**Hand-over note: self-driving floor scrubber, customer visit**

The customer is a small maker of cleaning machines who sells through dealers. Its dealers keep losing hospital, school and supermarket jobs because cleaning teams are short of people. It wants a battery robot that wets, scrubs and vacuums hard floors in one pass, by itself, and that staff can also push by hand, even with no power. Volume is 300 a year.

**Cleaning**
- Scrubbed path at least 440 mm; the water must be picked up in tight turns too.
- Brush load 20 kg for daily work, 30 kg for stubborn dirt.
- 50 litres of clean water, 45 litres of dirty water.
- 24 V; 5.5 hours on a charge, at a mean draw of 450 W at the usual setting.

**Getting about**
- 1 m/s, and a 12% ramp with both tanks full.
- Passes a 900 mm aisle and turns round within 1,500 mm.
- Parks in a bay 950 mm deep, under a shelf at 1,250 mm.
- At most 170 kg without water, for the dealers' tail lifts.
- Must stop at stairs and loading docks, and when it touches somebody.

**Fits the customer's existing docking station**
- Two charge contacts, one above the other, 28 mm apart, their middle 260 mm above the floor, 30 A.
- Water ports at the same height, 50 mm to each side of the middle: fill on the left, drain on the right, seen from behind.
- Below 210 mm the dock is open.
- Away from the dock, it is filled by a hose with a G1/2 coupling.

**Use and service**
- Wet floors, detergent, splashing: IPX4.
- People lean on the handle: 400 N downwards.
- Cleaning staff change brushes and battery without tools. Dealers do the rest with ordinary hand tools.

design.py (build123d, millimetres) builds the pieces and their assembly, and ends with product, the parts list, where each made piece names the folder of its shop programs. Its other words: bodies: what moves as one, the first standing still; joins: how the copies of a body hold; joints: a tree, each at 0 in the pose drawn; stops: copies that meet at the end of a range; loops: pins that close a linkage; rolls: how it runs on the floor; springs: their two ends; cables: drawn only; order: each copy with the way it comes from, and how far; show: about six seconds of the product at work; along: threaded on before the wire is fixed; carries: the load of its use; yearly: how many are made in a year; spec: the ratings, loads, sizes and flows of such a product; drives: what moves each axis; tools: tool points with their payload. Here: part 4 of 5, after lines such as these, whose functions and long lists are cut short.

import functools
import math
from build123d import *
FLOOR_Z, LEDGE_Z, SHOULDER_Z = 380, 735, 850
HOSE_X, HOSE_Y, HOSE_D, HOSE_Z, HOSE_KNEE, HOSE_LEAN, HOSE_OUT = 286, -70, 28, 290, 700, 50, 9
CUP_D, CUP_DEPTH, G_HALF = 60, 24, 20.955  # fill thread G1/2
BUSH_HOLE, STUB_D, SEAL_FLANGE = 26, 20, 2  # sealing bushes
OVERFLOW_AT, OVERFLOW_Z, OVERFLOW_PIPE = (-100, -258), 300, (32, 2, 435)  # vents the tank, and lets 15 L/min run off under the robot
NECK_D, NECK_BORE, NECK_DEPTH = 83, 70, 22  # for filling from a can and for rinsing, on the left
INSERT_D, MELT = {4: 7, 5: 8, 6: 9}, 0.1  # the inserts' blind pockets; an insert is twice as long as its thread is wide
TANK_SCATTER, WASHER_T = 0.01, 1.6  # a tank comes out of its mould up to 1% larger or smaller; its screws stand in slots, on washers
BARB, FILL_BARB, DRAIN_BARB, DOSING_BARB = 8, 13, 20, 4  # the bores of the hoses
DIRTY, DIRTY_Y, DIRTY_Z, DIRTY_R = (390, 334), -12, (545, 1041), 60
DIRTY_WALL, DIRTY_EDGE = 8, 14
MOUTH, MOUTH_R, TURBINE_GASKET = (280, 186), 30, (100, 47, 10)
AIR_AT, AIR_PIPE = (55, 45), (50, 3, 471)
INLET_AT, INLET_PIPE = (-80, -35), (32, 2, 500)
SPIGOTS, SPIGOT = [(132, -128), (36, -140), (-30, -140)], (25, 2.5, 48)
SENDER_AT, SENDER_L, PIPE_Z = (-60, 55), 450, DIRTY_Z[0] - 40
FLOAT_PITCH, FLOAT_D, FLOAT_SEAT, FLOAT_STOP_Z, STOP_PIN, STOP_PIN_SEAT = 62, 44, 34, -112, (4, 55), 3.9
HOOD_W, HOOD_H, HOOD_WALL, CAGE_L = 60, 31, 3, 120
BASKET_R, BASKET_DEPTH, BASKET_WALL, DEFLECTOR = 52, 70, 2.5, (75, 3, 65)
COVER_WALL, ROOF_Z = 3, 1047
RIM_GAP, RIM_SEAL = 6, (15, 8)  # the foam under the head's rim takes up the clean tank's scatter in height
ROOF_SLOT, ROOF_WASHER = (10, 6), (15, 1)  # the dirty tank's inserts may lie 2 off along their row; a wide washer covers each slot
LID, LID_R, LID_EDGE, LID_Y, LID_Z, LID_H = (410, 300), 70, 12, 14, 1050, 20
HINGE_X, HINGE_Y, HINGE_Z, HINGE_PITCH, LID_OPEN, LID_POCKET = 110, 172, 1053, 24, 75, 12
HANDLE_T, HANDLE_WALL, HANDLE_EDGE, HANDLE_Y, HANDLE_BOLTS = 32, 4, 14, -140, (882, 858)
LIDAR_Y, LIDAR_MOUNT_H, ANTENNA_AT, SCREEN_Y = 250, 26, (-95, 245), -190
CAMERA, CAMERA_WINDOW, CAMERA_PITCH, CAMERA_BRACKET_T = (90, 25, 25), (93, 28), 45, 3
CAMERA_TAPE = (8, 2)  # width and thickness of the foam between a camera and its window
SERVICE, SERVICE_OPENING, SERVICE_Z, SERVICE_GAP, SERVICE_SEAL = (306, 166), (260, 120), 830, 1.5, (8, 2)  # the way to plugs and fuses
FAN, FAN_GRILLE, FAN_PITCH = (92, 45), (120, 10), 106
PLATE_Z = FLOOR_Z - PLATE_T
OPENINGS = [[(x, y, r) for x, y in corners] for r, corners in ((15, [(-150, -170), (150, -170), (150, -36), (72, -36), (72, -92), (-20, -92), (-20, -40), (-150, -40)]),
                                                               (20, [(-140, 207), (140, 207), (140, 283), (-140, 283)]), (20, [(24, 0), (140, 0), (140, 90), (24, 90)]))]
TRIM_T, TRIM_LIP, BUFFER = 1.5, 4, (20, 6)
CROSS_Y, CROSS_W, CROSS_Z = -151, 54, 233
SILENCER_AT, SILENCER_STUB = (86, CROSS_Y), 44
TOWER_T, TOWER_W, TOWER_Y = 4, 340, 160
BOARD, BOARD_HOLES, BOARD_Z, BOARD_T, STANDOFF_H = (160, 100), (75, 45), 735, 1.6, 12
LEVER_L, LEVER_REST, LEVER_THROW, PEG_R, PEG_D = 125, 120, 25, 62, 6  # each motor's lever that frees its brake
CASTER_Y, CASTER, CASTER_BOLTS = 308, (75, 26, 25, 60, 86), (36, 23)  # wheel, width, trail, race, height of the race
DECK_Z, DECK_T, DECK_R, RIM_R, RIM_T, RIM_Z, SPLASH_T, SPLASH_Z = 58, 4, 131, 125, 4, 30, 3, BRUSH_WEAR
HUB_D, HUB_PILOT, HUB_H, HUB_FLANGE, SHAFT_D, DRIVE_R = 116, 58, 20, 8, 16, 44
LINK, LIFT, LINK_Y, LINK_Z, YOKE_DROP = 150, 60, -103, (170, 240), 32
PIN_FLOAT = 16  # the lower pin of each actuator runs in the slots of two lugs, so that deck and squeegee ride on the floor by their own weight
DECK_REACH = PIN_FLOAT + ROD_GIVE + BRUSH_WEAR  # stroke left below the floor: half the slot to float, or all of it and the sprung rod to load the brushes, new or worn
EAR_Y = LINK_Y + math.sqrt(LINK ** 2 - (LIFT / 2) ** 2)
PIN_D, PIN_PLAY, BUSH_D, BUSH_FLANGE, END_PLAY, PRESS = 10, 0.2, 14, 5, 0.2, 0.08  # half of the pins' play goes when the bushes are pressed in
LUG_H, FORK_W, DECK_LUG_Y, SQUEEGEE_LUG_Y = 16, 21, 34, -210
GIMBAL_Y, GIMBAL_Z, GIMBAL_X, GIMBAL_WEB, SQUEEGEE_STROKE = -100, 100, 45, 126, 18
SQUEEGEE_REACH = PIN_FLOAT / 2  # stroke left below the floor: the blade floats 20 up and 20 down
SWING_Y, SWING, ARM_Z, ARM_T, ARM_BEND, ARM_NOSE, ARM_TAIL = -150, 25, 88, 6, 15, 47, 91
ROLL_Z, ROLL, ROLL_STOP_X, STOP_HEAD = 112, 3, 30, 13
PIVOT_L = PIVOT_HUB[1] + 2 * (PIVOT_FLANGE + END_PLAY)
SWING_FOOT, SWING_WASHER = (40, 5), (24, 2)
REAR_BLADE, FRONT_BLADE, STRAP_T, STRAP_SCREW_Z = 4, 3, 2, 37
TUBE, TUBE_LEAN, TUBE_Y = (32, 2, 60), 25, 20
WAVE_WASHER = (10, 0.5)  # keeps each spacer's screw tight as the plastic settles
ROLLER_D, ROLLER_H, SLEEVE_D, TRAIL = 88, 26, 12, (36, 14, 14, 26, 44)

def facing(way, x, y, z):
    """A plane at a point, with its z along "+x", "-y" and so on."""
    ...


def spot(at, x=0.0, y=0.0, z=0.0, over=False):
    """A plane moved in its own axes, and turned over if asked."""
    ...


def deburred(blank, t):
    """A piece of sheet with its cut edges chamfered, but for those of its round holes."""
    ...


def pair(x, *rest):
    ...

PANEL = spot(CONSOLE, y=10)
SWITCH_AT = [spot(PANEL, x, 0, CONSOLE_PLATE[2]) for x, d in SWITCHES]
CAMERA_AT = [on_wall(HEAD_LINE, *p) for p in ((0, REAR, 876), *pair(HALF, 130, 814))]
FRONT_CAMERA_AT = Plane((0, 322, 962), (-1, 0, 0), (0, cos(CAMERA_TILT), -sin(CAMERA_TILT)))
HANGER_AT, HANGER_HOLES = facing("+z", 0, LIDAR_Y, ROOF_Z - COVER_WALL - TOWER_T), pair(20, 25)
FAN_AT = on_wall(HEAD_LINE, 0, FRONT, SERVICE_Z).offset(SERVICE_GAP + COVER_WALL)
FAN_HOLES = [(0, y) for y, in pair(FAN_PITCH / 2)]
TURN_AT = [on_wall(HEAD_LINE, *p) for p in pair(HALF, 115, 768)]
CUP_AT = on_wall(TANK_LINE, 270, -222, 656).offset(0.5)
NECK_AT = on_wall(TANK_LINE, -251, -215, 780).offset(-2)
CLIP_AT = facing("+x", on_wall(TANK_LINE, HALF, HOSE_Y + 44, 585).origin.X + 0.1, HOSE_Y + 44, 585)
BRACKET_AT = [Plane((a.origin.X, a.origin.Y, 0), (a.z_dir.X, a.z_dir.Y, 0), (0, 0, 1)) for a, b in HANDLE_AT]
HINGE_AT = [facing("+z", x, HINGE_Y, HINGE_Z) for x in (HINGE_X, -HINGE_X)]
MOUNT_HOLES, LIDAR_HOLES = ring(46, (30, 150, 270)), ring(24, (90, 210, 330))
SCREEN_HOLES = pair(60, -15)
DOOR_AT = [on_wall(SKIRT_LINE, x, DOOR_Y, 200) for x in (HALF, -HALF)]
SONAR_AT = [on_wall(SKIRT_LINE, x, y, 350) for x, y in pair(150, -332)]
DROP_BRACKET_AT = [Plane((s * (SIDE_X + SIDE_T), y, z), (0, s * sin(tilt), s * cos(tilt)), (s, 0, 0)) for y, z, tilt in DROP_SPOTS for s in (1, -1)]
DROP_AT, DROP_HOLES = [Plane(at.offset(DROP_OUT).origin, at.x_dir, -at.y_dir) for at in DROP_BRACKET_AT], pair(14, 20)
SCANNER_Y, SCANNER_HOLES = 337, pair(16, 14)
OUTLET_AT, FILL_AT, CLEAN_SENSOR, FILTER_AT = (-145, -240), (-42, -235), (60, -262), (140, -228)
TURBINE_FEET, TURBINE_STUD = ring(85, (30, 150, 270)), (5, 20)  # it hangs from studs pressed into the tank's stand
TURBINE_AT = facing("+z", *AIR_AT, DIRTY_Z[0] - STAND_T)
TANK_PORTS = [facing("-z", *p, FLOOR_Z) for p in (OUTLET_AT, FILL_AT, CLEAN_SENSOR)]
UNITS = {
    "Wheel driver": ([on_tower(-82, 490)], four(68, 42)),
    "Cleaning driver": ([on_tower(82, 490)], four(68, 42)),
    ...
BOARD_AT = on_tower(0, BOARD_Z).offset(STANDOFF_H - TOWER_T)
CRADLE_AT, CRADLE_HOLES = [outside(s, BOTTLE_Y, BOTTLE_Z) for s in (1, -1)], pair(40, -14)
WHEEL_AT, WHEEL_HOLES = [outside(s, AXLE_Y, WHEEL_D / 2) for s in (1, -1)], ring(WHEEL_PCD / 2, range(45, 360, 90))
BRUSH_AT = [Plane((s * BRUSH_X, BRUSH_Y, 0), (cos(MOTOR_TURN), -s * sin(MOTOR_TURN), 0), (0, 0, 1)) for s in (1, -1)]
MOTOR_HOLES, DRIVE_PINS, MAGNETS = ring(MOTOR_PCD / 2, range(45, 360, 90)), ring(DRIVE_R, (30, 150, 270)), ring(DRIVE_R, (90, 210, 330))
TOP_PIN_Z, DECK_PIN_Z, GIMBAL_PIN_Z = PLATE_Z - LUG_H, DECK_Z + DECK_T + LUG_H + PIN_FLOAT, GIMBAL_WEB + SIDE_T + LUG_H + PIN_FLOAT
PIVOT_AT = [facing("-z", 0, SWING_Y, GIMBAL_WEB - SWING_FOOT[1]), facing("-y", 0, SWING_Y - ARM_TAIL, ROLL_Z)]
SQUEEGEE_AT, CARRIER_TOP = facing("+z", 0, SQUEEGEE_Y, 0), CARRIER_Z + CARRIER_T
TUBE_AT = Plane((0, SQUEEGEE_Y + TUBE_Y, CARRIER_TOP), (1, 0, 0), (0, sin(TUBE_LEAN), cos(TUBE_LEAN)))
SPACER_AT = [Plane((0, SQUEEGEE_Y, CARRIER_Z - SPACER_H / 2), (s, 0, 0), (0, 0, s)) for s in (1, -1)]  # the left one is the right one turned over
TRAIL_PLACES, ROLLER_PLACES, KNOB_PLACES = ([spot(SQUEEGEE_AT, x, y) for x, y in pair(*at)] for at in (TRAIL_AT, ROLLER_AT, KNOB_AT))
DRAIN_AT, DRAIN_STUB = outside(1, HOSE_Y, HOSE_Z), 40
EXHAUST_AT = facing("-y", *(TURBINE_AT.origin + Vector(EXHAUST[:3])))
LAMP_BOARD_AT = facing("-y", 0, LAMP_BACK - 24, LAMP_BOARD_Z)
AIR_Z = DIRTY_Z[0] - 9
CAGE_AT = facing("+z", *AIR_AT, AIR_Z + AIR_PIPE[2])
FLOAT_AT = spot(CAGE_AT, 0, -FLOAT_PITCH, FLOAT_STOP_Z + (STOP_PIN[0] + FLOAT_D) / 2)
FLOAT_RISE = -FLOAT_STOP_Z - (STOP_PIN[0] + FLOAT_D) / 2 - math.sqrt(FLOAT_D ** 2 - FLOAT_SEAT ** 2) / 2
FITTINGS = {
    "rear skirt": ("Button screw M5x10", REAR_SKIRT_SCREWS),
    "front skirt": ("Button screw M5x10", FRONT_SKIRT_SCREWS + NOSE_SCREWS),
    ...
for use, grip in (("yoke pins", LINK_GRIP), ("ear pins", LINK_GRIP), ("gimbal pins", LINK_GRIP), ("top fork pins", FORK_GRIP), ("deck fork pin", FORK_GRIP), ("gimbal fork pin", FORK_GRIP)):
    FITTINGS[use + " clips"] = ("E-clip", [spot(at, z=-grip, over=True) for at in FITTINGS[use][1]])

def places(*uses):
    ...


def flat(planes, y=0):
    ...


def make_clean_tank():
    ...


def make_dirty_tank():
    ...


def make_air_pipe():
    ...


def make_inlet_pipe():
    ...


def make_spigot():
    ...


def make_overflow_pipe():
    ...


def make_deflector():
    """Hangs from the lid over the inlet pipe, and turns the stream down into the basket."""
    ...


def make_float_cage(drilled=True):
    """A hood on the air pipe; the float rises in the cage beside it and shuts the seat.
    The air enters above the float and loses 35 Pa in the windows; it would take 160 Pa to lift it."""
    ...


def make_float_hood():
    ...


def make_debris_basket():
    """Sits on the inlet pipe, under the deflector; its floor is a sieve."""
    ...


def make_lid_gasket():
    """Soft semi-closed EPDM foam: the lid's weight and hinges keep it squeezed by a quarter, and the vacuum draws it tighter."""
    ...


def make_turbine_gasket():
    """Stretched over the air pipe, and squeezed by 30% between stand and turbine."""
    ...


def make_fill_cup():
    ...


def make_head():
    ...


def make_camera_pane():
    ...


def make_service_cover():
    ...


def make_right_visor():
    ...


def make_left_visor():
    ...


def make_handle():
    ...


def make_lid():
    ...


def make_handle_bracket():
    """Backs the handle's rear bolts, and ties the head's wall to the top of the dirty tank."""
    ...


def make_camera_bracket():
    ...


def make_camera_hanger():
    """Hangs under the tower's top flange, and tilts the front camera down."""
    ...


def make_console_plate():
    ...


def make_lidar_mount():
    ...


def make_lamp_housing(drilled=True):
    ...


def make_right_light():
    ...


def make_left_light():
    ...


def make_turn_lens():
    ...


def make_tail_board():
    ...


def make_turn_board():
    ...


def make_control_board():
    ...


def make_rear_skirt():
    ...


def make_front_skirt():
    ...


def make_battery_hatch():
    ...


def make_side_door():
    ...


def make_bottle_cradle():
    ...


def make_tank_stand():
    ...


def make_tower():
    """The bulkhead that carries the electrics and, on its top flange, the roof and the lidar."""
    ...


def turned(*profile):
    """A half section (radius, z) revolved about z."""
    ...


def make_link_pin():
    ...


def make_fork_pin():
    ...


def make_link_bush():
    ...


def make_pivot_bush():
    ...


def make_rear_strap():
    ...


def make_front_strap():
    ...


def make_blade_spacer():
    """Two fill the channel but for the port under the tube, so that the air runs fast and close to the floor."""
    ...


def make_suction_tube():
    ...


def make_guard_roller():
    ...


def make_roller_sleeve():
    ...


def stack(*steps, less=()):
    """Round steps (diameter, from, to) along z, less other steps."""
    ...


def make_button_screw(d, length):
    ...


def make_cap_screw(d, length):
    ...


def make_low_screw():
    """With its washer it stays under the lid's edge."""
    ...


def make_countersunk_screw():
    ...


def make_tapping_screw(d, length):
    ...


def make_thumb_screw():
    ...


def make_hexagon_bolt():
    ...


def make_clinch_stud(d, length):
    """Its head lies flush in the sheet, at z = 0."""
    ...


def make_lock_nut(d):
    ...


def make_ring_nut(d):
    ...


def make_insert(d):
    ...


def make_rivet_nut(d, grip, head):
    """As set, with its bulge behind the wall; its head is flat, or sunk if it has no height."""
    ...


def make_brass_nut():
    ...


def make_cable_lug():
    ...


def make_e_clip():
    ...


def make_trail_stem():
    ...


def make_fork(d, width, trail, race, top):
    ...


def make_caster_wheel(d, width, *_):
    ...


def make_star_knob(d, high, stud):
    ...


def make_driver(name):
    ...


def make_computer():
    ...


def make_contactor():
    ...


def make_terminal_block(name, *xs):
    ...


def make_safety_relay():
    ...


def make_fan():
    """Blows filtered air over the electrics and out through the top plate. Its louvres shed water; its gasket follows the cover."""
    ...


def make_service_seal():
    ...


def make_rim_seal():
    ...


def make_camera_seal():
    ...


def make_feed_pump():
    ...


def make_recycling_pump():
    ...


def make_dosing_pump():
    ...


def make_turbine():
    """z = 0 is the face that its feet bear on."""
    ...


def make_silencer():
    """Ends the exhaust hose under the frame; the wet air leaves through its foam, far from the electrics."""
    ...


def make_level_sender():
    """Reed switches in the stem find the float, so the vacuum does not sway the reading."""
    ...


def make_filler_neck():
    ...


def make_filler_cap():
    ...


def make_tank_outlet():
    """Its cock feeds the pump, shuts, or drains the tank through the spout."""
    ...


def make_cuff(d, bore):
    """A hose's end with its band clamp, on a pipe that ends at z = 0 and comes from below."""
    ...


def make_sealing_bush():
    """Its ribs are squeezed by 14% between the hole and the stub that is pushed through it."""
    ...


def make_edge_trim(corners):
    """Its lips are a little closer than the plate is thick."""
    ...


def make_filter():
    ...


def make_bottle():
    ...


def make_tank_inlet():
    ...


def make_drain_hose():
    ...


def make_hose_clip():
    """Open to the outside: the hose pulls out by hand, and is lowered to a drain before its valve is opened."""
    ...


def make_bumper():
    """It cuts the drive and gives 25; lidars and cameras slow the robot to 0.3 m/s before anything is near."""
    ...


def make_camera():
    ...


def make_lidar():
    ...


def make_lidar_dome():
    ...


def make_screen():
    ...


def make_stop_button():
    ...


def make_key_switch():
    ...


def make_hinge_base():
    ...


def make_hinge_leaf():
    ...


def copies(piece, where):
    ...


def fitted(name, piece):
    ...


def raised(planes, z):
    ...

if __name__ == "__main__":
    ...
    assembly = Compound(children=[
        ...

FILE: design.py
        SQUEEGEE_AT.location * deburred(make_rear_strap(), STRAP_T),  # Rear strap-1
        SQUEEGEE_AT.location * deburred(make_front_strap(), STRAP_T),  # Front strap-1
        *copies(make_blade_spacer(), SPACER_AT),  # Blade spacer
        TUBE_AT.location * make_suction_tube(),  # Suction tube-1
        *copies(make_star_knob(50, 74, 12), raised(KNOB_PLACES, CARRIER_TOP + ARM_T)),  # Squeegee knob
        *copies(make_guard_roller(), raised(ROLLER_PLACES, CARRIER_TOP + END_PLAY)),  # Guard roller
        *copies(make_roller_sleeve(), raised(ROLLER_PLACES, CARRIER_TOP)),  # Roller sleeve
        *copies(make_trail_stem(), TRAIL_PLACES),  # Trail stem
        *copies(make_fork(*TRAIL), TRAIL_PLACES),  # Trail fork
        *copies(make_caster_wheel(*TRAIL), [facing("+x", x, y - TRAIL[2], TRAIL[0] / 2) for x, y in flat(TRAIL_PLACES)]),  # Trail wheel
        *copies(make_star_knob(42, 30, 0), raised(TRAIL_PLACES, CARRIER_TOP)),  # Trail knob
        Pos(0, 0, FLOOR_Z) * make_tank_stand(),  # Tank stand-1
        Location() * make_dirty_tank(),  # Dirty tank-1
        Pos(*AIR_AT, AIR_Z) * make_air_pipe(),  # Air pipe-1
        Pos(*INLET_AT, PIPE_Z) * make_inlet_pipe(),  # Inlet pipe-1
        *copies(make_spigot(), [Pos(x, y, PIPE_Z) for x, y in SPIGOTS]),  # Spigot
        CAGE_AT.location * make_float_cage(),  # Float cage-1
        CAGE_AT.offset(HOOD_H).location * make_float_hood(),  # Float hood-1
        FLOAT_AT.location * Solid.make_sphere(FLOAT_D / 2),  # Float-1
        Pos(*INLET_AT, PIPE_Z + INLET_PIPE[2]) * make_debris_basket(),  # Debris basket-1
        Pos(0, 0, DIRTY_Z[1]) * make_lid_gasket(),  # Lid gasket-1
        TURBINE_AT.offset(-TURBINE_GASKET[2]).location * make_turbine_gasket(),  # Turbine gasket-1
        TURBINE_AT.location * make_turbine(),  # Turbine-1
        Pos(*SILENCER_AT, CROSS_Z) * make_silencer(),  # Silencer-1
        *copies(make_cuff(TUBE[0], 28), [TUBE_AT.offset(TUBE[2]), facing("-z", *INLET_AT, PIPE_Z), EXHAUST_AT, facing("+z", *SILENCER_AT, CROSS_Z + SILENCER_STUB)]),  # Suction cuff
        *copies(make_cuff(SPIGOT[0], DRAIN_BARB), [*(facing("-z", *p, PIPE_Z) for p in SPIGOTS[:2]), spot(DRAIN_AT, z=-DRAIN_STUB, over=True)]),  # Drain cuff
        facing("-z", *SPIGOTS[2], PIPE_Z).location * make_cuff(SPIGOT[0], BARB),  # Reducing cuff-1
        Pos(0, 0, PLATE_Z) * make_edge_trim(OPENINGS[0]),  # Rear edge trim-1
        Pos(0, 0, PLATE_Z) * make_edge_trim(OPENINGS[1]),  # Front edge trim-1
        Pos(0, 0, PLATE_Z) * make_edge_trim(OPENINGS[2]),  # Middle edge trim-1
        TANK_PORTS[2].location * stack((STUB_D, -12, SEAL_FLANGE), (28, SEAL_FLANGE, 18)),  # Level sensor-1
        Pos(*SENDER_AT, DIRTY_Z[0] + DIRTY_WALL) * make_level_sender(),  # Level sender-1
        *copies(make_feed_pump(), UNITS["Feed pump"][0]),  # Feed pump
        *copies(make_recycling_pump(), UNITS["Recycling pump"][0]),  # Recycling pump
        *copies(make_dosing_pump(), UNITS["Dosing pump"][0]),  # Dosing pump
        *copies(make_bottle_cradle(), CRADLE_AT),  # Bottle cradle
        *copies(make_bottle(), CRADLE_AT),  # Additive bottle
        Pos(*FILTER_AT, PLATE_Z) * make_filter(),  # Recycling filter-1
        Pos(0, TOWER_Y, FLOOR_Z) * make_tower(),  # Tower-1
        *copies(make_driver("Wheel driver"), UNITS["Wheel driver"][0]),  # Wheel driver
        *copies(make_driver("Cleaning driver"), UNITS["Cleaning driver"][0]),  # Cleaning driver
        *copies(make_contactor(), UNITS["Contactor"][0]),  # Contactor
        *copies(make_terminal_block("Fuse holder", -24, -8, 8, 24), UNITS["Fuse holder"][0]),  # Fuse holder
        *copies(make_terminal_block("Busbar", -24, -8, 8, 24), UNITS["Busbar"][0]),  # Busbar
        *copies(make_terminal_block("Charge diode", -22, 22), UNITS["Charge diode"][0]),  # Charge diode
        *copies(make_computer(), UNITS["Computer"][0]),  # Computer
        *copies(make_safety_relay(), UNITS["Safety relay"][0]),  # Safety relay
        BOARD_AT.location * make_control_board(),  # Control board-1
        Location() * make_clean_tank(),  # Clean tank-1
        CUP_AT.location * make_fill_cup(),  # Fill cup-1
        CUP_AT.offset(-11).location * stack((G_HALF, -13, 0), (26, 0, 3), (16, 3, 9), less=[(10, -13, 9)]),  # Fill coupling-1
        Pos(*OVERFLOW_AT, OVERFLOW_Z) * make_overflow_pipe(),  # Overflow pipe-1
        NECK_AT.location * make_filler_neck(),  # Filler neck-1
        NECK_AT.location * make_filler_cap(),  # Filler cap-1
        TANK_PORTS[0].location * make_tank_outlet(),  # Tank outlet-1
        TANK_PORTS[1].location * make_tank_inlet(),  # Tank inlet-1
        DRAIN_AT.location * stack((SPIGOT[0], -DRAIN_STUB, -14), (27, -14, 0), (34, 0, 6), (HOSE_D - 6, 6, 32), less=[(18, -DRAIN_STUB, 32)]),  # Drain fitting-1
        Pos(DRAIN_AT.origin) * make_drain_hose(),  # Drain hose-1
        CLIP_AT.location * make_hose_clip(),  # Hose clip-1
        Location() * make_lamp_housing(),  # Lamp housing-1
        Location() * make_right_light(),  # Right light-1
        Location() * make_left_light(),  # Left light-1

        LAMP_BOARD_AT.location * make_tail_board(),  # Tail lamp board-1
        Location() * make_head(),  # Head-1
        Location() * make_right_visor(),  # Right visor-1
        Location() * make_left_visor(),  # Left visor-1
        Location() * make_handle(),  # Handle-1
        *copies(make_handle_bracket(), BRACKET_AT),  # Handle bracket
        Location() * make_rim_seal(),  # Rim seal-1
        Location() * make_service_seal(),  # Service seal-1
        Location() * make_service_cover(),  # Service cover-1
        FAN_AT.location * make_fan(),  # Fan-1
        Location() * make_camera_pane(),  # Camera pane-1
        HANGER_AT.location * make_camera_hanger(),  # Camera hanger-1
        *copies(make_camera(), [*CAMERA_AT, FRONT_CAMERA_AT]),  # Depth camera
        *copies(make_camera_seal(), CAMERA_AT),  # Camera seal
        *copies(make_camera_bracket(), CAMERA_AT),  # Camera bracket
        *copies(make_turn_lens(), TURN_AT),  # Turn lens
        *copies(make_turn_board(), raised(TURN_AT, 4)),  # Turn lamp board
        PANEL.location * make_console_plate(),  # Console plate-1
        SWITCH_AT[0].location * make_stop_button(),  # Stop button-1
        SWITCH_AT[1].location * stack((16, -30, 0), (20, 0, 2), (13, 2, 4)),  # Reset button-1
        SWITCH_AT[2].location * make_key_switch(),  # Key switch-1
        Pos(0, SCREEN_Y, ROOF_Z) * make_screen(),  # Screen-1
        Pos(*ANTENNA_AT, ROOF_Z) * turned((0, -14), (8, -14), (8, 0), (20, 0), (17, 36, 8), (0, 36)),  # Antenna-1
        Pos(0, LIDAR_Y, ROOF_Z) * make_lidar_mount(),  # Lidar mount-1
        Pos(0, LIDAR_Y, ROOF_Z + LIDAR_MOUNT_H) * make_lidar(),  # Lidar-1
        Pos(0, LIDAR_Y, ROOF_Z + LIDAR_MOUNT_H + 26) * make_lidar_dome(),  # Lidar dome-1
        Pos(0, LID_Y, LID_Z) * make_lid(),  # Lid-1
        Pos(*INLET_AT, LID_Z - DEFLECTOR[2]) * make_deflector(),  # Deflector-1
        *copies(make_hinge_base(), HINGE_AT),  # Hinge base
        *copies(make_hinge_leaf(), HINGE_AT),  # Hinge leaf
        Location() * make_rear_skirt(),  # Rear skirt-1
        *copies(stack((24, 0, 2), (18, -22, 0)), SONAR_AT),  # Ultrasonic sensor
        *copies(make_side_door(), DOOR_AT),  # Side door
        Location() * make_front_skirt(),  # Front skirt-1
        Location() * make_bumper(),  # Bumper-1
        Location() * make_battery_hatch(),  # Battery hatch-1
        *fitted("Link pin", make_link_pin()),  # Link pin
        *fitted("Fork pin", make_fork_pin()),  # Fork pin
        *fitted("Link bush", make_link_bush()),  # Link bush
        *fitted("Pivot bush", make_pivot_bush()),  # Pivot bush
        *fitted("E-clip", make_e_clip()),  # E-clip
        *fitted("Drive pin", stack((8, 0, 20))),  # Drive pin
        *fitted("Stop pin", stack((STOP_PIN[0], 0, STOP_PIN[1]))),  # Stop pin
        *fitted("Magnet", stack((15, 0, 4))),  # Magnet
        *fitted("Hub washer", stack((22, 0, 2), less=[(6.6, 0, 2)])),  # Hub washer
        *fitted("Handle washer", stack((22, 0, 2), less=[(6.6, 0, 2)])),  # Handle washer
        *fitted("Swing washer", stack((SWING_WASHER[0], 0, SWING_WASHER[1]), less=[(8.4, 0, SWING_WASHER[1])])),  # Swing washer
        *fitted("Battery buffer", stack((BUFFER[0], 0, BUFFER[1]))),  # Battery buffer
        *fitted("Cable lug", make_cable_lug()),  # Cable lug
        *fitted("Brass nut M6", make_brass_nut()),  # Brass nut M6
        *fitted("Rivet nut M4", make_rivet_nut(4, COVER_WALL, SERVICE_GAP)),  # Rivet nut M4
        *fitted("Rivet nut M6", make_rivet_nut(6, HANDLE_WALL, 0)),  # Rivet nut M6
        *fitted("Wide washer", stack((12, 0, 1), less=[(4.3, 0, 1)])),  # Wide washer
        *fitted("Thick washer", stack((12, 0, WASHER_T), less=[(4.3, 0, WASHER_T)])),  # Thick washer
        *fitted("Washer M6", stack((12, 0, WASHER_T), less=[(6.4, 0, WASHER_T)])),  # Washer M6
        *fitted("Wave washer M5", stack((WAVE_WASHER[0], 0, WAVE_WASHER[1]), less=[(5.3, 0, WAVE_WASHER[1])])),  # Wave washer M5
        *fitted("Roof washer", stack((ROOF_WASHER[0], 0, ROOF_WASHER[1]), less=[(5.3, 0, ROOF_WASHER[1])])),  # Roof washer
        *fitted("Sealing bush", make_sealing_bush()),  # Sealing bush
        *fitted("Turbine stud", make_clinch_stud(*TURBINE_STUD)),  # Turbine stud
        *fitted("Standoff", stack((4.2, 0, STANDOFF_H), less=[(3, 0, STANDOFF_H)])),  # Standoff
        *fitted("Grommet", stack((28, 0, 2), (24, -TOWER_T, 0), (25.5, -TOWER_T - 2, -TOWER_T), less=[(14, -6, 2)])),  # Grommet
        *fitted("Lock nut M4", make_lock_nut(4)),  # Lock nut M4
        *fitted("Lock nut M5", make_lock_nut(5)),  # Lock nut M5
        *fitted("Lock nut M6", make_lock_nut(6)),  # Lock nut M6
        *fitted("Lock nut M8", make_lock_nut(8)),  # Lock nut M8
        *fitted("Button screw M3x8", make_button_screw(3, 8)),  # Button screw M3x8
        *fitted("Button screw M4x6", make_button_screw(4, 6)),  # Button screw M4x6
        *fitted("Button screw M4x8", make_button_screw(4, 8)),  # Button screw M4x8
        *fitted("Button screw M4x10", make_button_screw(4, 10)),  # Button screw M4x10
        *fitted("Button screw M4x12", make_button_screw(4, 12)),  # Button screw M4x12
        *fitted("Button screw M5x8", make_button_screw(5, 8)),  # Button screw M5x8
        *fitted("Button screw M5x10", make_button_screw(5, 10)),  # Button screw M5x10
        *fitted("Button screw M5x16", make_button_screw(5, 16)),  # Button screw M5x16
        *fitted("Button screw M5x45", make_button_screw(5, 45)),  # Button screw M5x45
        *fitted("Button screw M6x10", make_button_screw(6, 10)),  # Button screw M6x10
        *fitted("Cap screw M4x12", make_cap_screw(4, 12)),  # Cap screw M4x12
        *fitted("Cap screw M4x65", make_cap_screw(4, 65)),  # Cap screw M4x65
        *fitted("Cap screw M6x12", make_cap_screw(6, 12)),  # Cap screw M6x12
        *fitted("Cap screw M6x16", make_cap_screw(6, 16)),  # Cap screw M6x16
        *fitted("Cap screw M8x16", make_cap_screw(8, 16)),  # Cap screw M8x16
        *fitted("Cap screw M8x70", make_cap_screw(8, 70)),  # Cap screw M8x70
        *fitted("Low screw M5x16", make_low_screw()),  # Low screw M5x16
        *fitted("Countersunk screw M4x10", make_countersunk_screw()),  # Countersunk screw M4x10
        *fitted("Hexagon bolt M6x35", make_hexagon_bolt()),  # Hexagon bolt M6x35
        *fitted("Thumb screw M5x10", make_thumb_screw()),  # Thumb screw M5x10
        *fitted("Tapping screw 2.9x8", make_tapping_screw(2.9, 8)),  # Tapping screw 2.9x8
        *fitted("Tapping screw 4.2x13", make_tapping_screw(4.2, 13)),  # Tapping screw 4.2x13
        *fitted("Insert M4", make_insert(4)),  # Insert M4
        *fitted("Insert M5", make_insert(5)),  # Insert M5
        *fitted("Insert M6", make_insert(6)),  # Insert M6
        *fitted("Ring nut M16", make_ring_nut(16)),  # Ring nut M16
        *fitted("Ring nut M18", make_ring_nut(18)),  # Ring nut M18
        *fitted("Ring nut M22", make_ring_nut(22)),  # Ring nut M22
        *fitted("Ring nut M27", make_ring_nut(27)),  # Ring nut M27
        *fitted("Ring nut M32", make_ring_nut(32)),  # Ring nut M32
    ])


# ================= The product =================
def each(name, count):
    return [f"{name}-{k + 1}" for k in range(count)]


def used(*uses):
    """The copies' names of small parts, by their use."""
    names, counts = {}, {}
    for use, (kind, planes) in FITTINGS.items():
        names[use] = [f"{kind}-{counts.get(kind, 0) + k + 1}" for k in range(len(planes))]
        counts[kind] = counts.get(kind, 0) + len(planes)
    return [name for use in uses for name in names[use]]


def half(k, *uses):
    """The right (0) or left (1) half of the small parts of each use."""
    return [name for use in uses for names in [used(use)] for name in names[k * len(names) // 2:(k + 1) * len(names) // 2]]


def xyz(v):
    return [round(c, 4) for c in v]


def put(names, way=None, travel=40):
    step = {"put": [names] if isinstance(names, str) else list(names)}
    return step if way is None else {**step, "from": xyz(way.z_dir if isinstance(way, Plane) else way), "travel": travel}


def fit(*uses, travel=40, only=None, way=lambda at: at.z_dir):
    """Steps that put small parts in, one step for each direction."""
    steps = []
    for use in uses:
        ways = {}
        for name, at in zip(used(use), places(use)):
            if only is None or name in only:
                ways.setdefault(tuple(xyz(way(at))), []).append(name)
        steps += [put(names, direction, travel) for direction, names in ways.items()]
    return steps


def pin(*uses):
    return [step for use in uses for step in fit(use) + fit(use + " clips", travel=14, way=lambda at: -at.x_dir)]


def group(name, *steps):
    return {"group": name, "steps": list(steps)}


def made(material, finish, name=None):
    return {"material": material, "finish": finish, **({"folder": name} if name else {})}


def bought(name, grams, finish="black plastic", material="ABS", *threads):
    return {"bought": name, "grams": grams, "finish": finish, "material": material, **({"threads": list(threads)} if threads else {})}


PITCH = {3: 0.5, 4: 0.7, 5: 0.8, 6: 1, 8: 1.25, 16: 1, 18: 1, 22: 1.5, 27: 2, 32: 1.5, G_HALF: 1.814, NECK_BORE: 4}


def thread(male, d, z0, z1, x=0, y=0):
    return {"male": male, "d": d, "pitch": PITCH[d], "from": [x, y, z0], "to": [x, y, z1]}


def tapped(d, z0, z1, points):
    return [thread(False, d, z0, z1, x, y) for x, y in points]


PALE, DARK, BLACK, STEEL, BRIGHT = "#9aa1b8 plastic", "#454543 plastic", "#141415 plastic", "mild steel S235", "stainless steel 304"
COATED, TURNED, ACETAL = made(STEEL, "black paint"), made("stainless steel 303", "stainless steel"), made("acetal (POM)", "white plastic")
STAINLESS, COVER, PLUMBING = made(BRIGHT, "stainless steel"), made("ABS", DARK), made("HDPE", "grey plastic")
BLADE, PCB = made("rubber NR", "#a3271f rubber"), made("FR4", "green")
HUB_MOTOR = "geared hub motor 24 V 300 W, 200 x 50, with encoder, spring brake, hand release with switch, and sealed bearings"
GEAR_MOTOR = "brush gear motor 24 V 300 W, 16:1, 180 rpm, with thrust bearing and lip seal"
DECK_RAM = "linear actuator 24 V 750 N, stroke 95, self-locking, sprung rod, end switches and potentiometer"
SQUEEGEE_RAM = "in-line linear actuator 24 V 300 N, stroke 26, self-locking, end switches"
FILLER = "weld-in filler neck 70 mm with a flush screw cap and gasket"
FRONT_CASTER, TRAIL_CASTER = "swivel caster 75 mm, polyurethane, plate fitting, 120 kg", "swivel caster 36 mm, stainless, stem M8"
DISC_BRUSH = "disc brush 244 mm, nylon bristles on a polypropylene back with a steel keeper ring"
HINGE, LIDAR = "torque hinge 3 N m with stop at 75 degrees", "3D lidar 12 V 7 W, Ethernet, with inertial sensor"

MADE = {
    "Clean tank": made("HDPE", PALE), "Dirty tank": PLUMBING, "Lid": made("HDPE", DARK), "Handle": made("HDPE", DARK),
    **dict.fromkeys(("Head", "Service cover", "Rear skirt", "Front skirt", "Side door", "Battery hatch"), COVER), "Camera pane": made("acrylic", "clear"),
    **dict.fromkeys(("Right visor", "Left visor"), made("acrylic", BLACK)),
    **dict.fromkeys(("Top plate", "Side plate", "Cross member", "Hanger", "Battery tray", "Caster plate", "Actuator lug", "Slotted lug", "Stand lug", "Drop bracket", "Dock plate", "Battery retainer", "Bottle cradle", "Tank stand", "Tower",
                     "Handle bracket", "Lift yoke", "Deck plate", "Deck rim", "Deck ear", "Gimbal"), COATED),
    **dict.fromkeys(("Swing arm", "Pivot hub", "Squeegee bracket", "Carrier", "Rear wall", "Front wall", "Rear strap", "Front strap", "Suction tube", "Centring spring"), STAINLESS),
    **dict.fromkeys(("Link pin", "Fork pin", "Pivot pin", "Swing pin", "Spring post", "Roller sleeve"), TURNED),
    **dict.fromkeys(("Link bush", "Pivot bush", "Guard roller", "Battery rail"), ACETAL),
    **dict.fromkeys(("Air pipe", "Inlet pipe", "Spigot", "Fill cup", "Overflow pipe", "Deflector", "Blade spacer"), PLUMBING),
    **dict.fromkeys(("Float cage", "Float hood", "Lamp housing"), COVER), "Debris basket": made("PP", "grey plastic"), "Contact block": made("PA6-GF30 V0", BLACK),
    **dict.fromkeys(("Control board", "Tail lamp board", "Turn lamp board"), PCB),
    "Rear blade": BLADE, "Front blade": BLADE, "Splash skirt": made("rubber EPDM", "black rubber"),
    **dict.fromkeys(("Lid gasket", "Turbine gasket"), made("foam", "black foam")),
    **dict.fromkeys(("Right light", "Left light"), made("PC", "#f4f6ff plastic")), "Turn lens": made("PC", "#e8801c plastic"),
    "Brush hub": made("aluminium 6061-T6", "aluminium"), "Lidar mount": made("aluminium 6061-T6", "aluminium"), **dict.fromkeys(("Console plate", "Camera bracket", "Camera hanger"), made("aluminium 5052-H32", "aluminium")), "Charge contact": made("brass C360", "nickel"),
}
BOUGHT = {
    "Wheel stator": bought(HUB_MOTOR, 3600, "aluminium", "aluminium A380", *tapped(8, 0, 16, WHEEL_HOLES)),
    "Wheel rotor": bought(HUB_MOTOR, 2300, "dark grey paint", "aluminium A380"), "Tyre": bought(HUB_MOTOR, 700, "#2e2e2c rubber", "TPU"), "Brake lever": bought(HUB_MOTOR, 200, "zinc steel", STEEL),
    "Caster top": bought(FRONT_CASTER, 330, "zinc steel", STEEL), "Caster fork": bought(FRONT_CASTER, 200, "zinc steel", STEEL), "Caster wheel": bought(FRONT_CASTER, 140, "grey plastic", "PA6"),
    "Trail stem": bought(TRAIL_CASTER, 35, "stainless steel", BRIGHT, thread(True, 8, CARRIER_TOP + 16, CARRIER_TOP), thread(True, 8, CARRIER_TOP, TRAIL[4] + 6)), "Trail fork": bought(TRAIL_CASTER, 35, "stainless steel", BRIGHT), "Trail wheel": bought(TRAIL_CASTER, 16, "dark grey plastic", "PA6"),
    "Brush motor": bought(GEAR_MOTOR, 5200, "#2a2a2a paint", "aluminium A380", *tapped(6, 0, 12, MOTOR_HOLES)), "Brush shaft": bought(GEAR_MOTOR, 180, "steel", "stainless steel 420", thread(False, 6, HUB_FLANGE - HUB_H + 0.5, 2)),
    "Key": bought("parallel key DIN 6885 B 5x5x14", 3, "steel", BRIGHT), "Brush": bought(DISC_BRUSH, 850, "#30343c plastic", "PP"), "Brush keeper": bought(DISC_BRUSH, 120, "zinc steel", STEEL),
    "Deck actuator": bought(DECK_RAM, 1050, "#3a3a3a paint", "aluminium A380"), "Deck actuator rod": bought(DECK_RAM, 250, "aluminium", "aluminium 6061-T6"),
    "Squeegee actuator": bought(SQUEEGEE_RAM, 400, "#3a3a3a paint", "aluminium A380"), "Squeegee actuator rod": bought(SQUEEGEE_RAM, 110, "aluminium", "aluminium 6061-T6"),
    "Squeegee knob": bought("star knob 50 mm on a long boss, stud M6x12", 70, "grey plastic", "PA6-GF30", thread(True, 6, 0, -12)), "Trail knob": bought("star knob 42 mm, M8", 25, "dark grey plastic", "PA6-GF30", thread(False, 8, 0, 20)),
    "Battery": bought("LiFePO4 battery 24 V 104 Ah with protection, thermistor and CAN", 24000, "#23303f paint", STEEL), "Battery plug": bought("battery plug 120 A, keyed, with CAN contacts", 120, "red plastic", "PC V0"),
    "Turbine": bought("bypass suction turbine 24 V 500 W, 18 kPa, on rubber feet", 2300, "aluminium", "aluminium A380"),
    "Float": bought("hollow float ball 44 mm", 25, "white plastic", "PP"), "Silencer": bought("foam-lined exhaust silencer, bulkhead stub M32", 50, BLACK, "PP", thread(True, 32, 0, 14)),
    "Filler neck": bought(FILLER, 40, PALE, "HDPE", thread(False, NECK_BORE, -4, -NECK_DEPTH)), "Filler cap": bought(FILLER, 45, DARK, "PP", thread(True, NECK_BORE, -4, -16)),
    **{name: bought(f"self-adhesive closed-cell EPDM foam strip {w} x {t}", grams, "black foam", "foam") for name, (w, t), grams in (("Rim seal", RIM_SEAL, 16), ("Service seal", SERVICE_SEAL, 2), ("Camera seal", CAMERA_TAPE, 0.5))},
    "Fan": bought("filter fan 24 V 5 W, 70 m3/h, IP54, with guard and gasket", 240, DARK, "ABS V0", *tapped(4, 0, FAN_GRILLE[1] - 1.5, FAN_HOLES)),
    **{name: bought(f"hose cuff {size} mm with band clamp", 35, "black rubber", "rubber EPDM") for name, size in (("Suction cuff", "32"), ("Drain cuff", "25"), ("Reducing cuff", "25 to 8"))},
    **{f"{name} edge trim": bought(f"clip-on edge trim for 5 mm plate, {length} long", round(length / 35), "black rubber", "rubber EPDM") for name, length in (("Rear", 920), ("Front", 680), ("Middle", 380))},
    "Battery buffer": bought("self-adhesive rubber buffer 20 x 6", 2, "black rubber", "rubber EPDM"), "Sealing bush": bought("ribbed sealing bush for a 26 mm hole", 4, "black rubber", "rubber EPDM"),
    "Feed pump": bought("diaphragm pump 24 V 25 W, 1.5 L/min", 650), "Recycling pump": bought("diaphragm pump 24 V 12 W, 1 L/min, with a 0.2 bar valve against siphoning", 280), "Dosing pump": bought("peristaltic pump 24 V 5 W", 130),
    "Feed valve": bought("solenoid valve 24 V 5 W, 8 mm barbs", 130, "blue plastic", "PA6"), "Nozzle": bought("elbow hose nozzle M8", 6, "white plastic", "acetal (POM)", thread(True, 8, 0, -6)),
    "Fill valve": bought("solenoid fill valve 24 V 5 W with dock port", 170, BLACK, "PA6", thread(True, 22, 20, 0)), "Drain valve": bought("motor ball valve 24 V 5 W with dock port", 240, BLACK, "PA6", thread(True, 27, 20, 0)),
    "Recycling filter": bought("five-stage filter cartridge, 80 and 50 micron, in a screw bowl", 380, "#3a3f48 plastic", "PP"), "Additive bottle": bought("flat bottle 1 L with suction cap", 90, "white plastic", "HDPE"),
    "Tank outlet": bought("push-in tank outlet with three-way cock, drain spout and strainer", 70, BLACK, "PP"), "Tank inlet": bought("push-in tank inlet with two barbs", 15, BLACK, "PP"),
    "Level sender": bought("reed-chain float level sender 5 V, 450 mm, stud M16 with gasket", 190, "stainless steel", "stainless steel 316", thread(True, 16, 0, -DIRTY_WALL - 12)),
    "Level sensor": bought("push-in hydrostatic level sensor 5 V", 25, BLACK, "PP"), "Fill coupling": bought("hose coupling G1/2 with check valve", 12, "dark grey plastic", "acetal (POM)", thread(True, G_HALF, 0, -13)),
    "Drain fitting": bought("bulkhead hose fitting M27, barbs 25 and 22 mm", 25, BLACK, "PP", thread(True, 27, 0, -14)), "Drain hose": bought("drain hose 22 mm bore with clamp, and a twist valve in its cuff", 260, "black rubber", "rubber EPDM"),
    "Hose clip": {**bought("open snap clip for a 28 mm hose", 4, BLACK, "PA6"), "flexible": True}, "Bumper": bought("safety edge, two-channel switch strip on adhesive tape", 750, "#333331 rubber", "rubber EPDM"),
    "Wheel driver": bought("dual servo driver 24 V 2 x 30 A, CAN, with brake outputs and safe torque off", 650, "black paint", "aluminium 6063-T6"), "Cleaning driver": bought("three-channel motor driver 24 V 3 x 30 A, CAN, with enable input", 650, "black paint", "aluminium 6063-T6"),
    "Contactor": bought("DC contactor 150 A, coil 24 V 6 W, with mirror contact and terminal boots", 420), "Fuse holder": bought("covered fuse holder with 100 A main fuse and 10 A and 40 A branch fuses", 120), "Busbar": bought("covered return busbar 150 A", 130),
    "Charge diode": bought("ideal diode module 24 V 50 A", 110, "black paint", "aluminium 6063-T6"),
    "Safety relay": bought("safety relay 24 V 3 W, two channels each for stop button and safety edge, monitored reset and feedback, four contacts 6 A", 320, "yellow plastic", "PA6 V0"),
    "Cable lug": bought("right-angle tube cable lug 10 mm2, M6, with heat-shrink sleeve", 6, "tin", "copper"), "Brass nut M6": {"bought": "ISO4032 M6", "material": "brass C360", "finish": "brass"},
    "Computer": bought("fanless navigation computer 24 V 20 W with CAN, Wi-Fi, 4G and 12 V outputs", 1500, "dark grey paint", "aluminium 6063-T6"),
    "Lidar": bought(LIDAR, 220, "black paint", "aluminium A380", *tapped(4, 0, 8, LIDAR_HOLES)), "Lidar dome": bought(LIDAR, 45, "#c9cac4 plastic", "PC"),
    "Floor lidar": bought("2D lidar 12 V 2 W, Ethernet", 150, BLACK, "PC", *tapped(4, 0, 8, SCANNER_HOLES)),
    "Depth camera": bought("colour and depth camera 5 V 2 W, USB 3", 75, "black paint", "aluminium A380", *tapped(3, 0.5 - CAMERA[2], 6.5 - CAMERA[2], pair(CAMERA_PITCH / 2, 0))),
    "Ultrasonic sensor": bought("ultrasonic sensor 12 V, M18", 30, BLACK, "PBT-GF30", thread(True, 18, 0, -22)), "Drop sensor": bought("time-of-flight drop sensor 12 V, M18, range 1 m", 30, BLACK, "PBT-GF30", thread(True, 18, 0, -36)),
    "Screen": bought("touch screen 7 inch, 12 V 4 W, IP65", 380, BLACK, "PC", *tapped(4, 0, 9, SCREEN_HOLES)), "Antenna": bought("Wi-Fi and 4G antenna, stud M16", 50, DARK, "ASA", thread(True, 16, 0, -14)),
    "Stop button": bought("emergency stop button 22 mm, two break contacts, 24 V 3 A", 60, "#c8281e plastic", "PA6", thread(True, 22, 0, -16)),
    "Reset button": bought("push button 16 mm, 24 V 2 A", 20, "stainless steel", BRIGHT, thread(True, 16, 0, -16)), "Key switch": bought("key switch 16 mm, 24 V 10 A", 30, "stainless steel", BRIGHT, thread(True, 16, 0, -16)),
    "Hinge base": bought(HINGE, 30, "black paint", "zinc"), "Hinge leaf": bought(HINGE, 28, "black paint", "zinc"),
    **dict.fromkeys(("Hub washer", "Handle washer"), bought("washer DIN 440 M6", 5, "stainless steel", BRIGHT)), "Wide washer": bought("washer ISO 7093 M4", 1, "stainless steel", BRIGHT),
    "Swing washer": bought("washer ISO 7093 M8", 6, "stainless steel", BRIGHT), "Roof washer": bought("washer ISO 7093 M5", 1, "blackened steel", BRIGHT),
    "Thick washer": bought("washer DIN 7349 M4", 1, "stainless steel", BRIGHT), "Low screw M5x16": bought("ultra-low head socket screw M5x16, head 9 x 1.5", 3, "blackened steel", BRIGHT, thread(True, 5, 0, -16)),
    "Thumb screw M5x10": bought("knurled thumb screw M5x10", 8, "blackened steel", BRIGHT, thread(True, 5, 0, -10)),
    **{f"Insert M{d}": bought(f"knurled heat-set insert M{d}, knurl {INSERT_D[d] + 0.5}", d - 2, "stainless steel", BRIGHT, thread(False, d, 0, -2 * d)) for d in INSERT_D},
    **{f"Rivet nut M{d}": {**bought(f"ribbed rivet nut M{d}, {head} head", d / 4, "aluminium", "aluminium 5052-H32", thread(False, d, top, -grip - d - 3)), "set": True}
       for d, grip, top, head in ((4, COVER_WALL, SERVICE_GAP, "flat"), (6, HANDLE_WALL, 0, "countersunk"))},
    **{f"Ring nut M{d}": bought(f"panel nut M{d}x{PITCH[d]}", 3, BLACK, "PA6", thread(False, d, 0, 4)) for d in (16, 18, 22, 27, 32)},
    "Grommet": bought("cable grommet for a 24 mm hole", 3, "black rubber", "rubber EPDM"), "Magnet": {"bought": "MAGNET 15x4"}, "Standoff": {"bought": f"STANDOFF M3x{STANDOFF_H}"},
    "Turbine stud": {"bought": "STUD M{}x{}".format(*TURBINE_STUD)},
    **{name: {"bought": code, "material": BRIGHT, "finish": "stainless steel"} for name, code in (("E-clip", "DIN6799 8"), ("Washer M6", "ISO7089 M6"), ("Wave washer M5", "DIN137 M5"), ("Drive pin", "ISO2338 8x20"), ("Stop pin", "ISO2338 4x55"), ("Lock nut M4", "ISO10511 M4"), ("Lock nut M5", "ISO7040 M5"), ("Lock nut M6", "ISO7040 M6"), ("Lock nut M8", "ISO7040 M8"))},
    **{kind: {"bought": f"{code} {kind.split()[-1]}", "material": BRIGHT, "finish": "blackened steel" if code == "ISO7380" else "stainless steel"} for kind, _ in FITTINGS.values()
       for start, code in (("Button", "ISO7380"), ("Cap", "ISO4762"), ("Countersunk", "ISO10642"), ("Hexagon", "ISO4017"), ("Tapping", "TAPPING")) if kind.startswith(start)},
}

X, Y, Z, LEFT, BACK, DOWN = [1, 0, 0], [0, 1, 0], [0, 0, 1], [-1, 0, 0], [0, -1, 0], [0, 0, -1]
SIDES = ((0, "right", X), (1, "left", LEFT))
DECK_LUGS, GIMBAL_LUGS = each("Slotted lug", 4)[:2], each("Slotted lug", 4)[2:]
BODIES = {
    "frame": ["Top plate-1"],
    "caster fork": ["Caster fork-1"], "caster wheel": ["Caster wheel-1"],
    "lower yoke": ["Lift yoke-1", *used("lower bushes")], "upper yoke": ["Lift yoke-2", *used("upper bushes")],
    "deck": ["Deck plate-1", "Deck rim-1", "Splash skirt-1", *each("Deck ear", 2), *DECK_LUGS, *each("Brush motor", 2), *each("Nozzle", 2), "Feed valve-1",
             *used("feed valve", "splash skirt", "splash washers", "brush motors", "ear pins", "ear pins clips")],
    "deck pin": used("deck fork pin", "deck fork pin clips"), "gimbal pin": used("gimbal fork pin", "gimbal fork pin clips"),
    "deck actuator": ["Deck actuator-1"], "deck rod": ["Deck actuator rod-1"], "squeegee actuator": ["Squeegee actuator-1"], "squeegee rod": ["Squeegee actuator rod-1"],
    "gimbal": ["Gimbal-1", *GIMBAL_LUGS, "Swing pin-1", "Spring post-1", "Spring post-2", *used("gimbal bushes", "gimbal posts", "swing washer", "swing pin", "swing nut")],
    "swing arm": ["Swing arm-1", "Pivot hub-1", "Pivot pin-1", "Spring post-3", "Spring post-4", *used("swing bushes", "arm posts", "roll pin", "roll nut", "roll stops", "roll stop nuts")],
    "squeegee": ["Squeegee bracket-1", "Pivot hub-2", "Carrier-1", "Suction tube-1", "Suction cuff-1", *(f"{end} {part}-1" for end in ("Rear", "Front") for part in ("wall", "blade", "strap")),
                 *(copy for name in ("Blade spacer", "Squeegee knob", "Roller sleeve", "Trail stem", "Trail knob") for copy in each(name, 2)), *used("roll bushes", "spacer washers", "spacers", "rear strap", "front strap", "rollers")],
    "float": ["Float-1"],
    "lid": ["Lid-1", "Deflector-1", *each("Hinge leaf", 2), *used("lid", "lid inserts")],
}
for k, side, _ in SIDES:
    BODIES[f"{side} wheel"] = [f"Wheel rotor-{k + 1}", f"Tyre-{k + 1}"]
    BODIES[f"{side} brush"] = [*(f"{name}-{k + 1}" for name in ("Brush shaft", "Key", "Brush hub", "Brush", "Brush keeper")), *half(k, "drive pins", "magnets", "hub washers", "brush hubs")]
    BODIES.update({f"{side} brake lever": [f"Brake lever-{k + 1}"], f"{side} roller": [f"Guard roller-{k + 1}"], f"{side} trail fork": [f"Trail fork-{k + 1}"], f"{side} trail wheel": [f"Trail wheel-{k + 1}"]})


def hinge(name, on, moves, at, axis, **more):
    return {"name": name, "type": "hinge", "on": on, "moves": moves, "at": xyz(at), "axis": axis, **more}


def joined(how, host, *names):
    return [[name, host, how] for name in names]


JOINTS = [
    *(hinge(f"{side} wheel", "frame", f"{side} wheel", WHEEL_AT[k].offset(30).origin, LEFT) for k, side, _ in SIDES),
    *(hinge(f"{side} brake release", "frame", f"{side} brake lever", WHEEL_AT[k].offset(5.5).origin, X, range=[0, LEVER_THROW], holds_by=[f"Wheel stator-{k + 1}", f"Brake lever-{k + 1}"]) for k, side, _ in SIDES),
    hinge("caster swivel", "frame", "caster fork", (0, CASTER_Y, CASTER[4]), Z),
    hinge("caster wheel", "caster fork", "caster wheel", (0, CASTER_Y - CASTER[2], CASTER[0] / 2), LEFT),
    hinge("deck actuator tilt", "frame", "deck actuator", (0, DECK_LUG_Y, TOP_PIN_Z), X),
    {"name": "deck lift", "type": "slide", "on": "deck actuator", "moves": "deck rod", "at": [0, DECK_LUG_Y, DECK_PIN_Z + 100], "axis": Z, "range": [-DECK_REACH, LIFT], "after": {"deck float.slide": 0}},
    hinge("lower links", "frame", "lower yoke", (0, LINK_Y, LINK_Z[0]), X),
    hinge("upper links", "frame", "upper yoke", (0, LINK_Y, LINK_Z[1]), X),
    hinge("deck level", "lower yoke", "deck", (0, EAR_Y, LINK_Z[0] - LIFT / 2), X),
    {"name": "deck float", "type": "turn-slide", "about": X, "on": "deck", "moves": "deck pin", "at": [0, DECK_LUG_Y, DECK_PIN_Z], "axis": DOWN, "range": [0, PIN_FLOAT], "holds_by": "load"},
    *(hinge(f"{side} brush", "deck", f"{side} brush", BRUSH_AT[k].offset(DECK_Z).origin, Z) for k, side, _ in SIDES),
    hinge("squeegee actuator tilt", "frame", "squeegee actuator", (0, SQUEEGEE_LUG_Y, TOP_PIN_Z), X),
    {"name": "squeegee lift", "type": "slide", "on": "squeegee actuator", "moves": "squeegee rod", "at": [0, SQUEEGEE_LUG_Y, GIMBAL_PIN_Z + 70], "axis": Z, "range": [-SQUEEGEE_REACH, SQUEEGEE_STROKE], "after": {"squeegee float.slide": 0}},
    hinge("gimbal", "frame", "gimbal", (0, GIMBAL_Y, GIMBAL_Z), LEFT),
    {"name": "squeegee float", "type": "turn-slide", "about": X, "on": "gimbal", "moves": "gimbal pin", "at": [0, SQUEEGEE_LUG_Y, GIMBAL_PIN_Z], "axis": DOWN, "range": [0, PIN_FLOAT], "holds_by": "load"},
    hinge("squeegee swing", "gimbal", "swing arm", PIVOT_AT[0].offset(PIVOT_L / 2).origin, Z, range=[-SWING, SWING]),
    hinge("squeegee roll", "swing arm", "squeegee", PIVOT_AT[1].offset(PIVOT_L / 2).origin, Y, range=[-ROLL, ROLL], holds_by="load", after={"squeegee lift": SQUEEGEE_STROKE, "squeegee float.slide": 0}),
    *(hinge(f"{side} roller", "squeegee", f"{side} roller", ROLLER_PLACES[k].offset(CARRIER_TOP + ROLLER_H / 2).origin, Z) for k, side, _ in SIDES),
    *(hinge(f"{side} trail swivel", "squeegee", f"{side} trail fork", TRAIL_PLACES[k].offset(TRAIL[4]).origin, Z) for k, side, _ in SIDES),
    *(hinge(f"{side} trail wheel", f"{side} trail fork", f"{side} trail wheel", spot(TRAIL_PLACES[k], 0, -TRAIL[2], TRAIL[0] / 2).origin, LEFT) for k, side, _ in SIDES),
    {"name": "float", "type": "slide", "on": "frame", "moves": "float", "at": xyz(FLOAT_AT.origin), "axis": Z, "range": [0, FLOAT_RISE], "holds_by": "load"},
    hinge("lid", "frame", "lid", (0, HINGE_Y, HINGE_Z), LEFT, range=[0, LID_OPEN], holds_by=["Hinge base-1", "Hinge leaf-1"]),
]
TRIMS = [f"{name} edge trim-1" for name in ("Rear", "Front", "Middle")]
# Every screw that goes into metal without a lock nut has a locking patch to DIN 267-28, but for thumb screws and knobs.
JOINS = [
    *joined("weld", "Top plate-1", "Side plate-1", "Side plate-2", "Actuator lug-1", "Actuator lug-2", "Dock plate-1", *each("Stand lug", 4)),  # MIG fillets
    *(join for plate in each("Side plate", 2) for join in joined("weld", plate, "Cross member-1", "Battery tray-1", "Caster plate-1")),
    *joined("weld", "Cross member-1", *each("Hanger", 2)), *joined("weld", "Deck plate-1", "Deck rim-1", *each("Deck ear", 2), *DECK_LUGS), *joined("weld", "Gimbal-1", *GIMBAL_LUGS),
    *joined("weld", "Swing arm-1", "Pivot hub-1"), *joined("weld", "Squeegee bracket-1", "Pivot hub-2"), *joined("weld", "Carrier-1", "Rear wall-1", "Front wall-1", "Suction tube-1"),  # TIG fillets
    *joined("weld", "Dirty tank-1", "Air pipe-1", "Inlet pipe-1", *each("Spigot", 3)), *joined("weld", "Clean tank-1", "Fill cup-1", "Overflow pipe-1", "Filler neck-1"), ["Deflector-1", "Lid-1", "weld"],  # hot-air welds in polyethylene
    *joined("press", "Lift yoke-1", *used("lower bushes")), *joined("press", "Lift yoke-2", *used("upper bushes")), *joined("press", "Gimbal-1", *used("gimbal bushes")),
    *joined("press", "Pivot hub-1", *used("swing bushes")), *joined("press", "Pivot hub-2", *used("roll bushes")), *joined("press", "Tower-1", *used("standoffs")), *joined("snap", "Tower-1", *used("grommets", "lidar grommet")),
    *joined("press", "Tank stand-1", *used("turbine studs")), *joined("press", "Clean tank-1", *used("clean tank seals")),
    *([stub, seal, "press"] for stub, seal in zip(("Tank outlet-1", "Tank inlet-1", "Level sensor-1"), used("clean tank seals"))),
    *joined("press", "Clean tank-1", *used("clean tank inserts", "clip insert", "lamp inserts")),
    *joined("press", "Dirty tank-1", *used("dirty tank inserts", "roof inserts")), *joined("press", "Lid-1", *used("lid inserts")),
    *joined("stake", "Handle-1", *used("handle nuts")), *joined("stake", "Head-1", *used("service nuts")),
    *(join for k, _, _ in SIDES for join in (*joined("press", f"Brush hub-{k + 1}", *half(k, "drive pins")), *joined("glue", f"Brush hub-{k + 1}", *half(k, "magnets")), *joined("magnet", f"Brush keeper-{k + 1}", *half(k, "magnets")),
                                             [f"Additive bottle-{k + 1}", f"Bottle cradle-{k + 1}", "rests"])),
    ["Float hood-1", "Float cage-1", "glue"], ["Stop pin-1", "Float cage-1", "press"], *joined("press", "Contact block-1", *each("Charge contact", 2)), ["Debris basket-1", "Inlet pipe-1", "rests"],
    ["Battery plug-1", "Battery-1", "press"],
    *([cuff, stub, "clamp"] for cuff, stub in zip((*each("Suction cuff", 4), *each("Drain cuff", 3), "Reducing cuff-1"),
                                                  ("Suction tube-1", "Inlet pipe-1", "Turbine-1", "Silencer-1", "Spigot-1", "Spigot-2", "Drain fitting-1", "Spigot-3"))),
    *joined("clamp", "Top plate-1", *TRIMS), *joined("glue", "Battery tray-1", *used("buffers")),
    ["Drain hose-1", "Drain fitting-1", "clamp"], ["Drain hose-1", "Hose clip-1", "snap"], ["Bumper-1", "Front skirt-1", "glue"],
    *([seal, camera, "glue"] for seal, camera in zip(each("Camera seal", 3), each("Depth camera", 3))),
    *joined("glue", "Head-1", "Right visor-1", "Left visor-1", *each("Turn lens", 2), "Camera pane-1", "Rim seal-1", "Service seal-1"), *joined("glue", "Lamp housing-1", "Right light-1", "Left light-1"),
]


def brush_steps(k):
    n, mine = k + 1, BODIES[f"{SIDES[k][1]} brush"]
    return [put(f"Key-{n}", BRUSH_AT[k].x_dir, 20), group(f"hub {n}", put(f"Brush hub-{n}"), *fit("drive pins", "magnets", only=mine, way=lambda at: DOWN)), put(f"@hub {n}", DOWN, 50), *fit("hub washers", "brush hubs", only=mine)]


def camera_steps(k):
    at, mine = CAMERA_AT[k], used("cameras")[2 * k:2 * k + 2] + used("camera brackets")[2 * k:2 * k + 2]
    return [group(f"camera {k + 1}", put(f"Depth camera-{k + 1}"), put(f"Camera seal-{k + 1}", at), put(f"Camera bracket-{k + 1}", -at.z_dir), *fit("cameras", only=mine)), put(f"@camera {k + 1}", -at.z_dir), *fit("camera brackets", only=mine)]


def drop_sensor_steps(k):
    return [group(f"drop sensor {k + 1}", put(f"Drop bracket-{k + 1}"), put(f"Drop sensor-{k + 1}", DROP_AT[k], 50), *fit("drop nuts", only=used("drop nuts")[k:k + 1])), put(f"@drop sensor {k + 1}", DROP_BRACKET_AT[k], 80)]


def turn_lamp_steps(k):
    return [group(f"turn lamp {k + 1}", put(f"Turn lens-{k + 1}"), put(f"Turn lamp board-{k + 1}", -TURN_AT[k].z_dir), *fit("turn boards", only=half(k, "turn boards"))), put(f"@turn lamp {k + 1}", TURN_AT[k])]


def sides(name, travel=100):
    return [put(f"{name}-{k + 1}", way, travel) for k, _, way in SIDES]


ORDER = [
    # The welded frame
    put("Top plate-1"), put(each("Stand lug", 4), Z), put(["Actuator lug-1", "Actuator lug-2"], DOWN, 60), put("Dock plate-1", DOWN, 60), put("Side plate-1", DOWN, 60), put("Side plate-2", DOWN, 60),
    group("cross member", put("Cross member-1"), put(each("Hanger", 2), DOWN)), put("@cross member", DOWN, 300), put("Battery tray-1", DOWN, 200), put("Caster plate-1", DOWN, 120),
    put(each("Battery rail", 2), Y, 300), *fit("rails", "buffers"),
    group("contacts", put("Contact block-1"), put(each("Charge contact", 2), BACK, 50), *fit("contact nuts")), put("@contacts", BACK, 60), *fit("contact block", "cable lugs", "lug nuts"),
    put("Silencer-1", DOWN, 60), *fit("silencer nut", travel=50), put("Suction cuff-4", Z),
    put(["Fill valve-1", "Drain valve-1"], Y, 50), *fit("fill valve nut", "drain valve nut", travel=50), put("Drain fitting-1", X, 50), *fit("drain nut"), put("Drain cuff-3", LEFT), put("Recycling filter-1", DOWN, 250), *fit("filter"),
    # Running gear
    put("Floor lidar-1", Y, 100), *fit("scanner"), put(["Caster top-1", "Caster fork-1", "Caster wheel-1"], DOWN, 60), *fit("caster"),
    *(step for k in range(4) for step in drop_sensor_steps(k)), *fit("drop brackets"),
    # Brush deck
    group("upper yoke", put("Lift yoke-2"), *fit("upper bushes")), put("@upper yoke", DOWN, 300), *fit("yoke pins", only=used("yoke pins")[2:]),
    group("lower yoke", put("Lift yoke-1"), *fit("lower bushes")), put("@lower yoke", DOWN, 300), *fit("yoke pins", only=used("yoke pins")[:2]), *pin("yoke pins")[2:],
    *(put([f"Wheel stator-{k + 1}", f"Wheel rotor-{k + 1}", f"Tyre-{k + 1}", f"Brake lever-{k + 1}"], way, 80) for k, _, way in SIDES), *fit("wheels"),
    put(["Deck actuator-1", "Deck actuator rod-1"], DOWN, 400), put(["Squeegee actuator-1", "Squeegee actuator rod-1"], DOWN, 400), *pin("top fork pins"),

    group("deck", put("Deck plate-1"), put("Deck rim-1", DOWN), put([*each("Deck ear", 2), *DECK_LUGS], Z), put("Splash skirt-1", DOWN, 70), *fit("splash washers", "splash skirt"),
          *(put([f"Brush motor-{n}", f"Brush shaft-{n}"], Z, 60) for n in (1, 2)), *fit("brush motors"), *brush_steps(0), *brush_steps(1), put(each("Nozzle", 2), Z), put("Feed valve-1", Z), *fit("feed valve")),
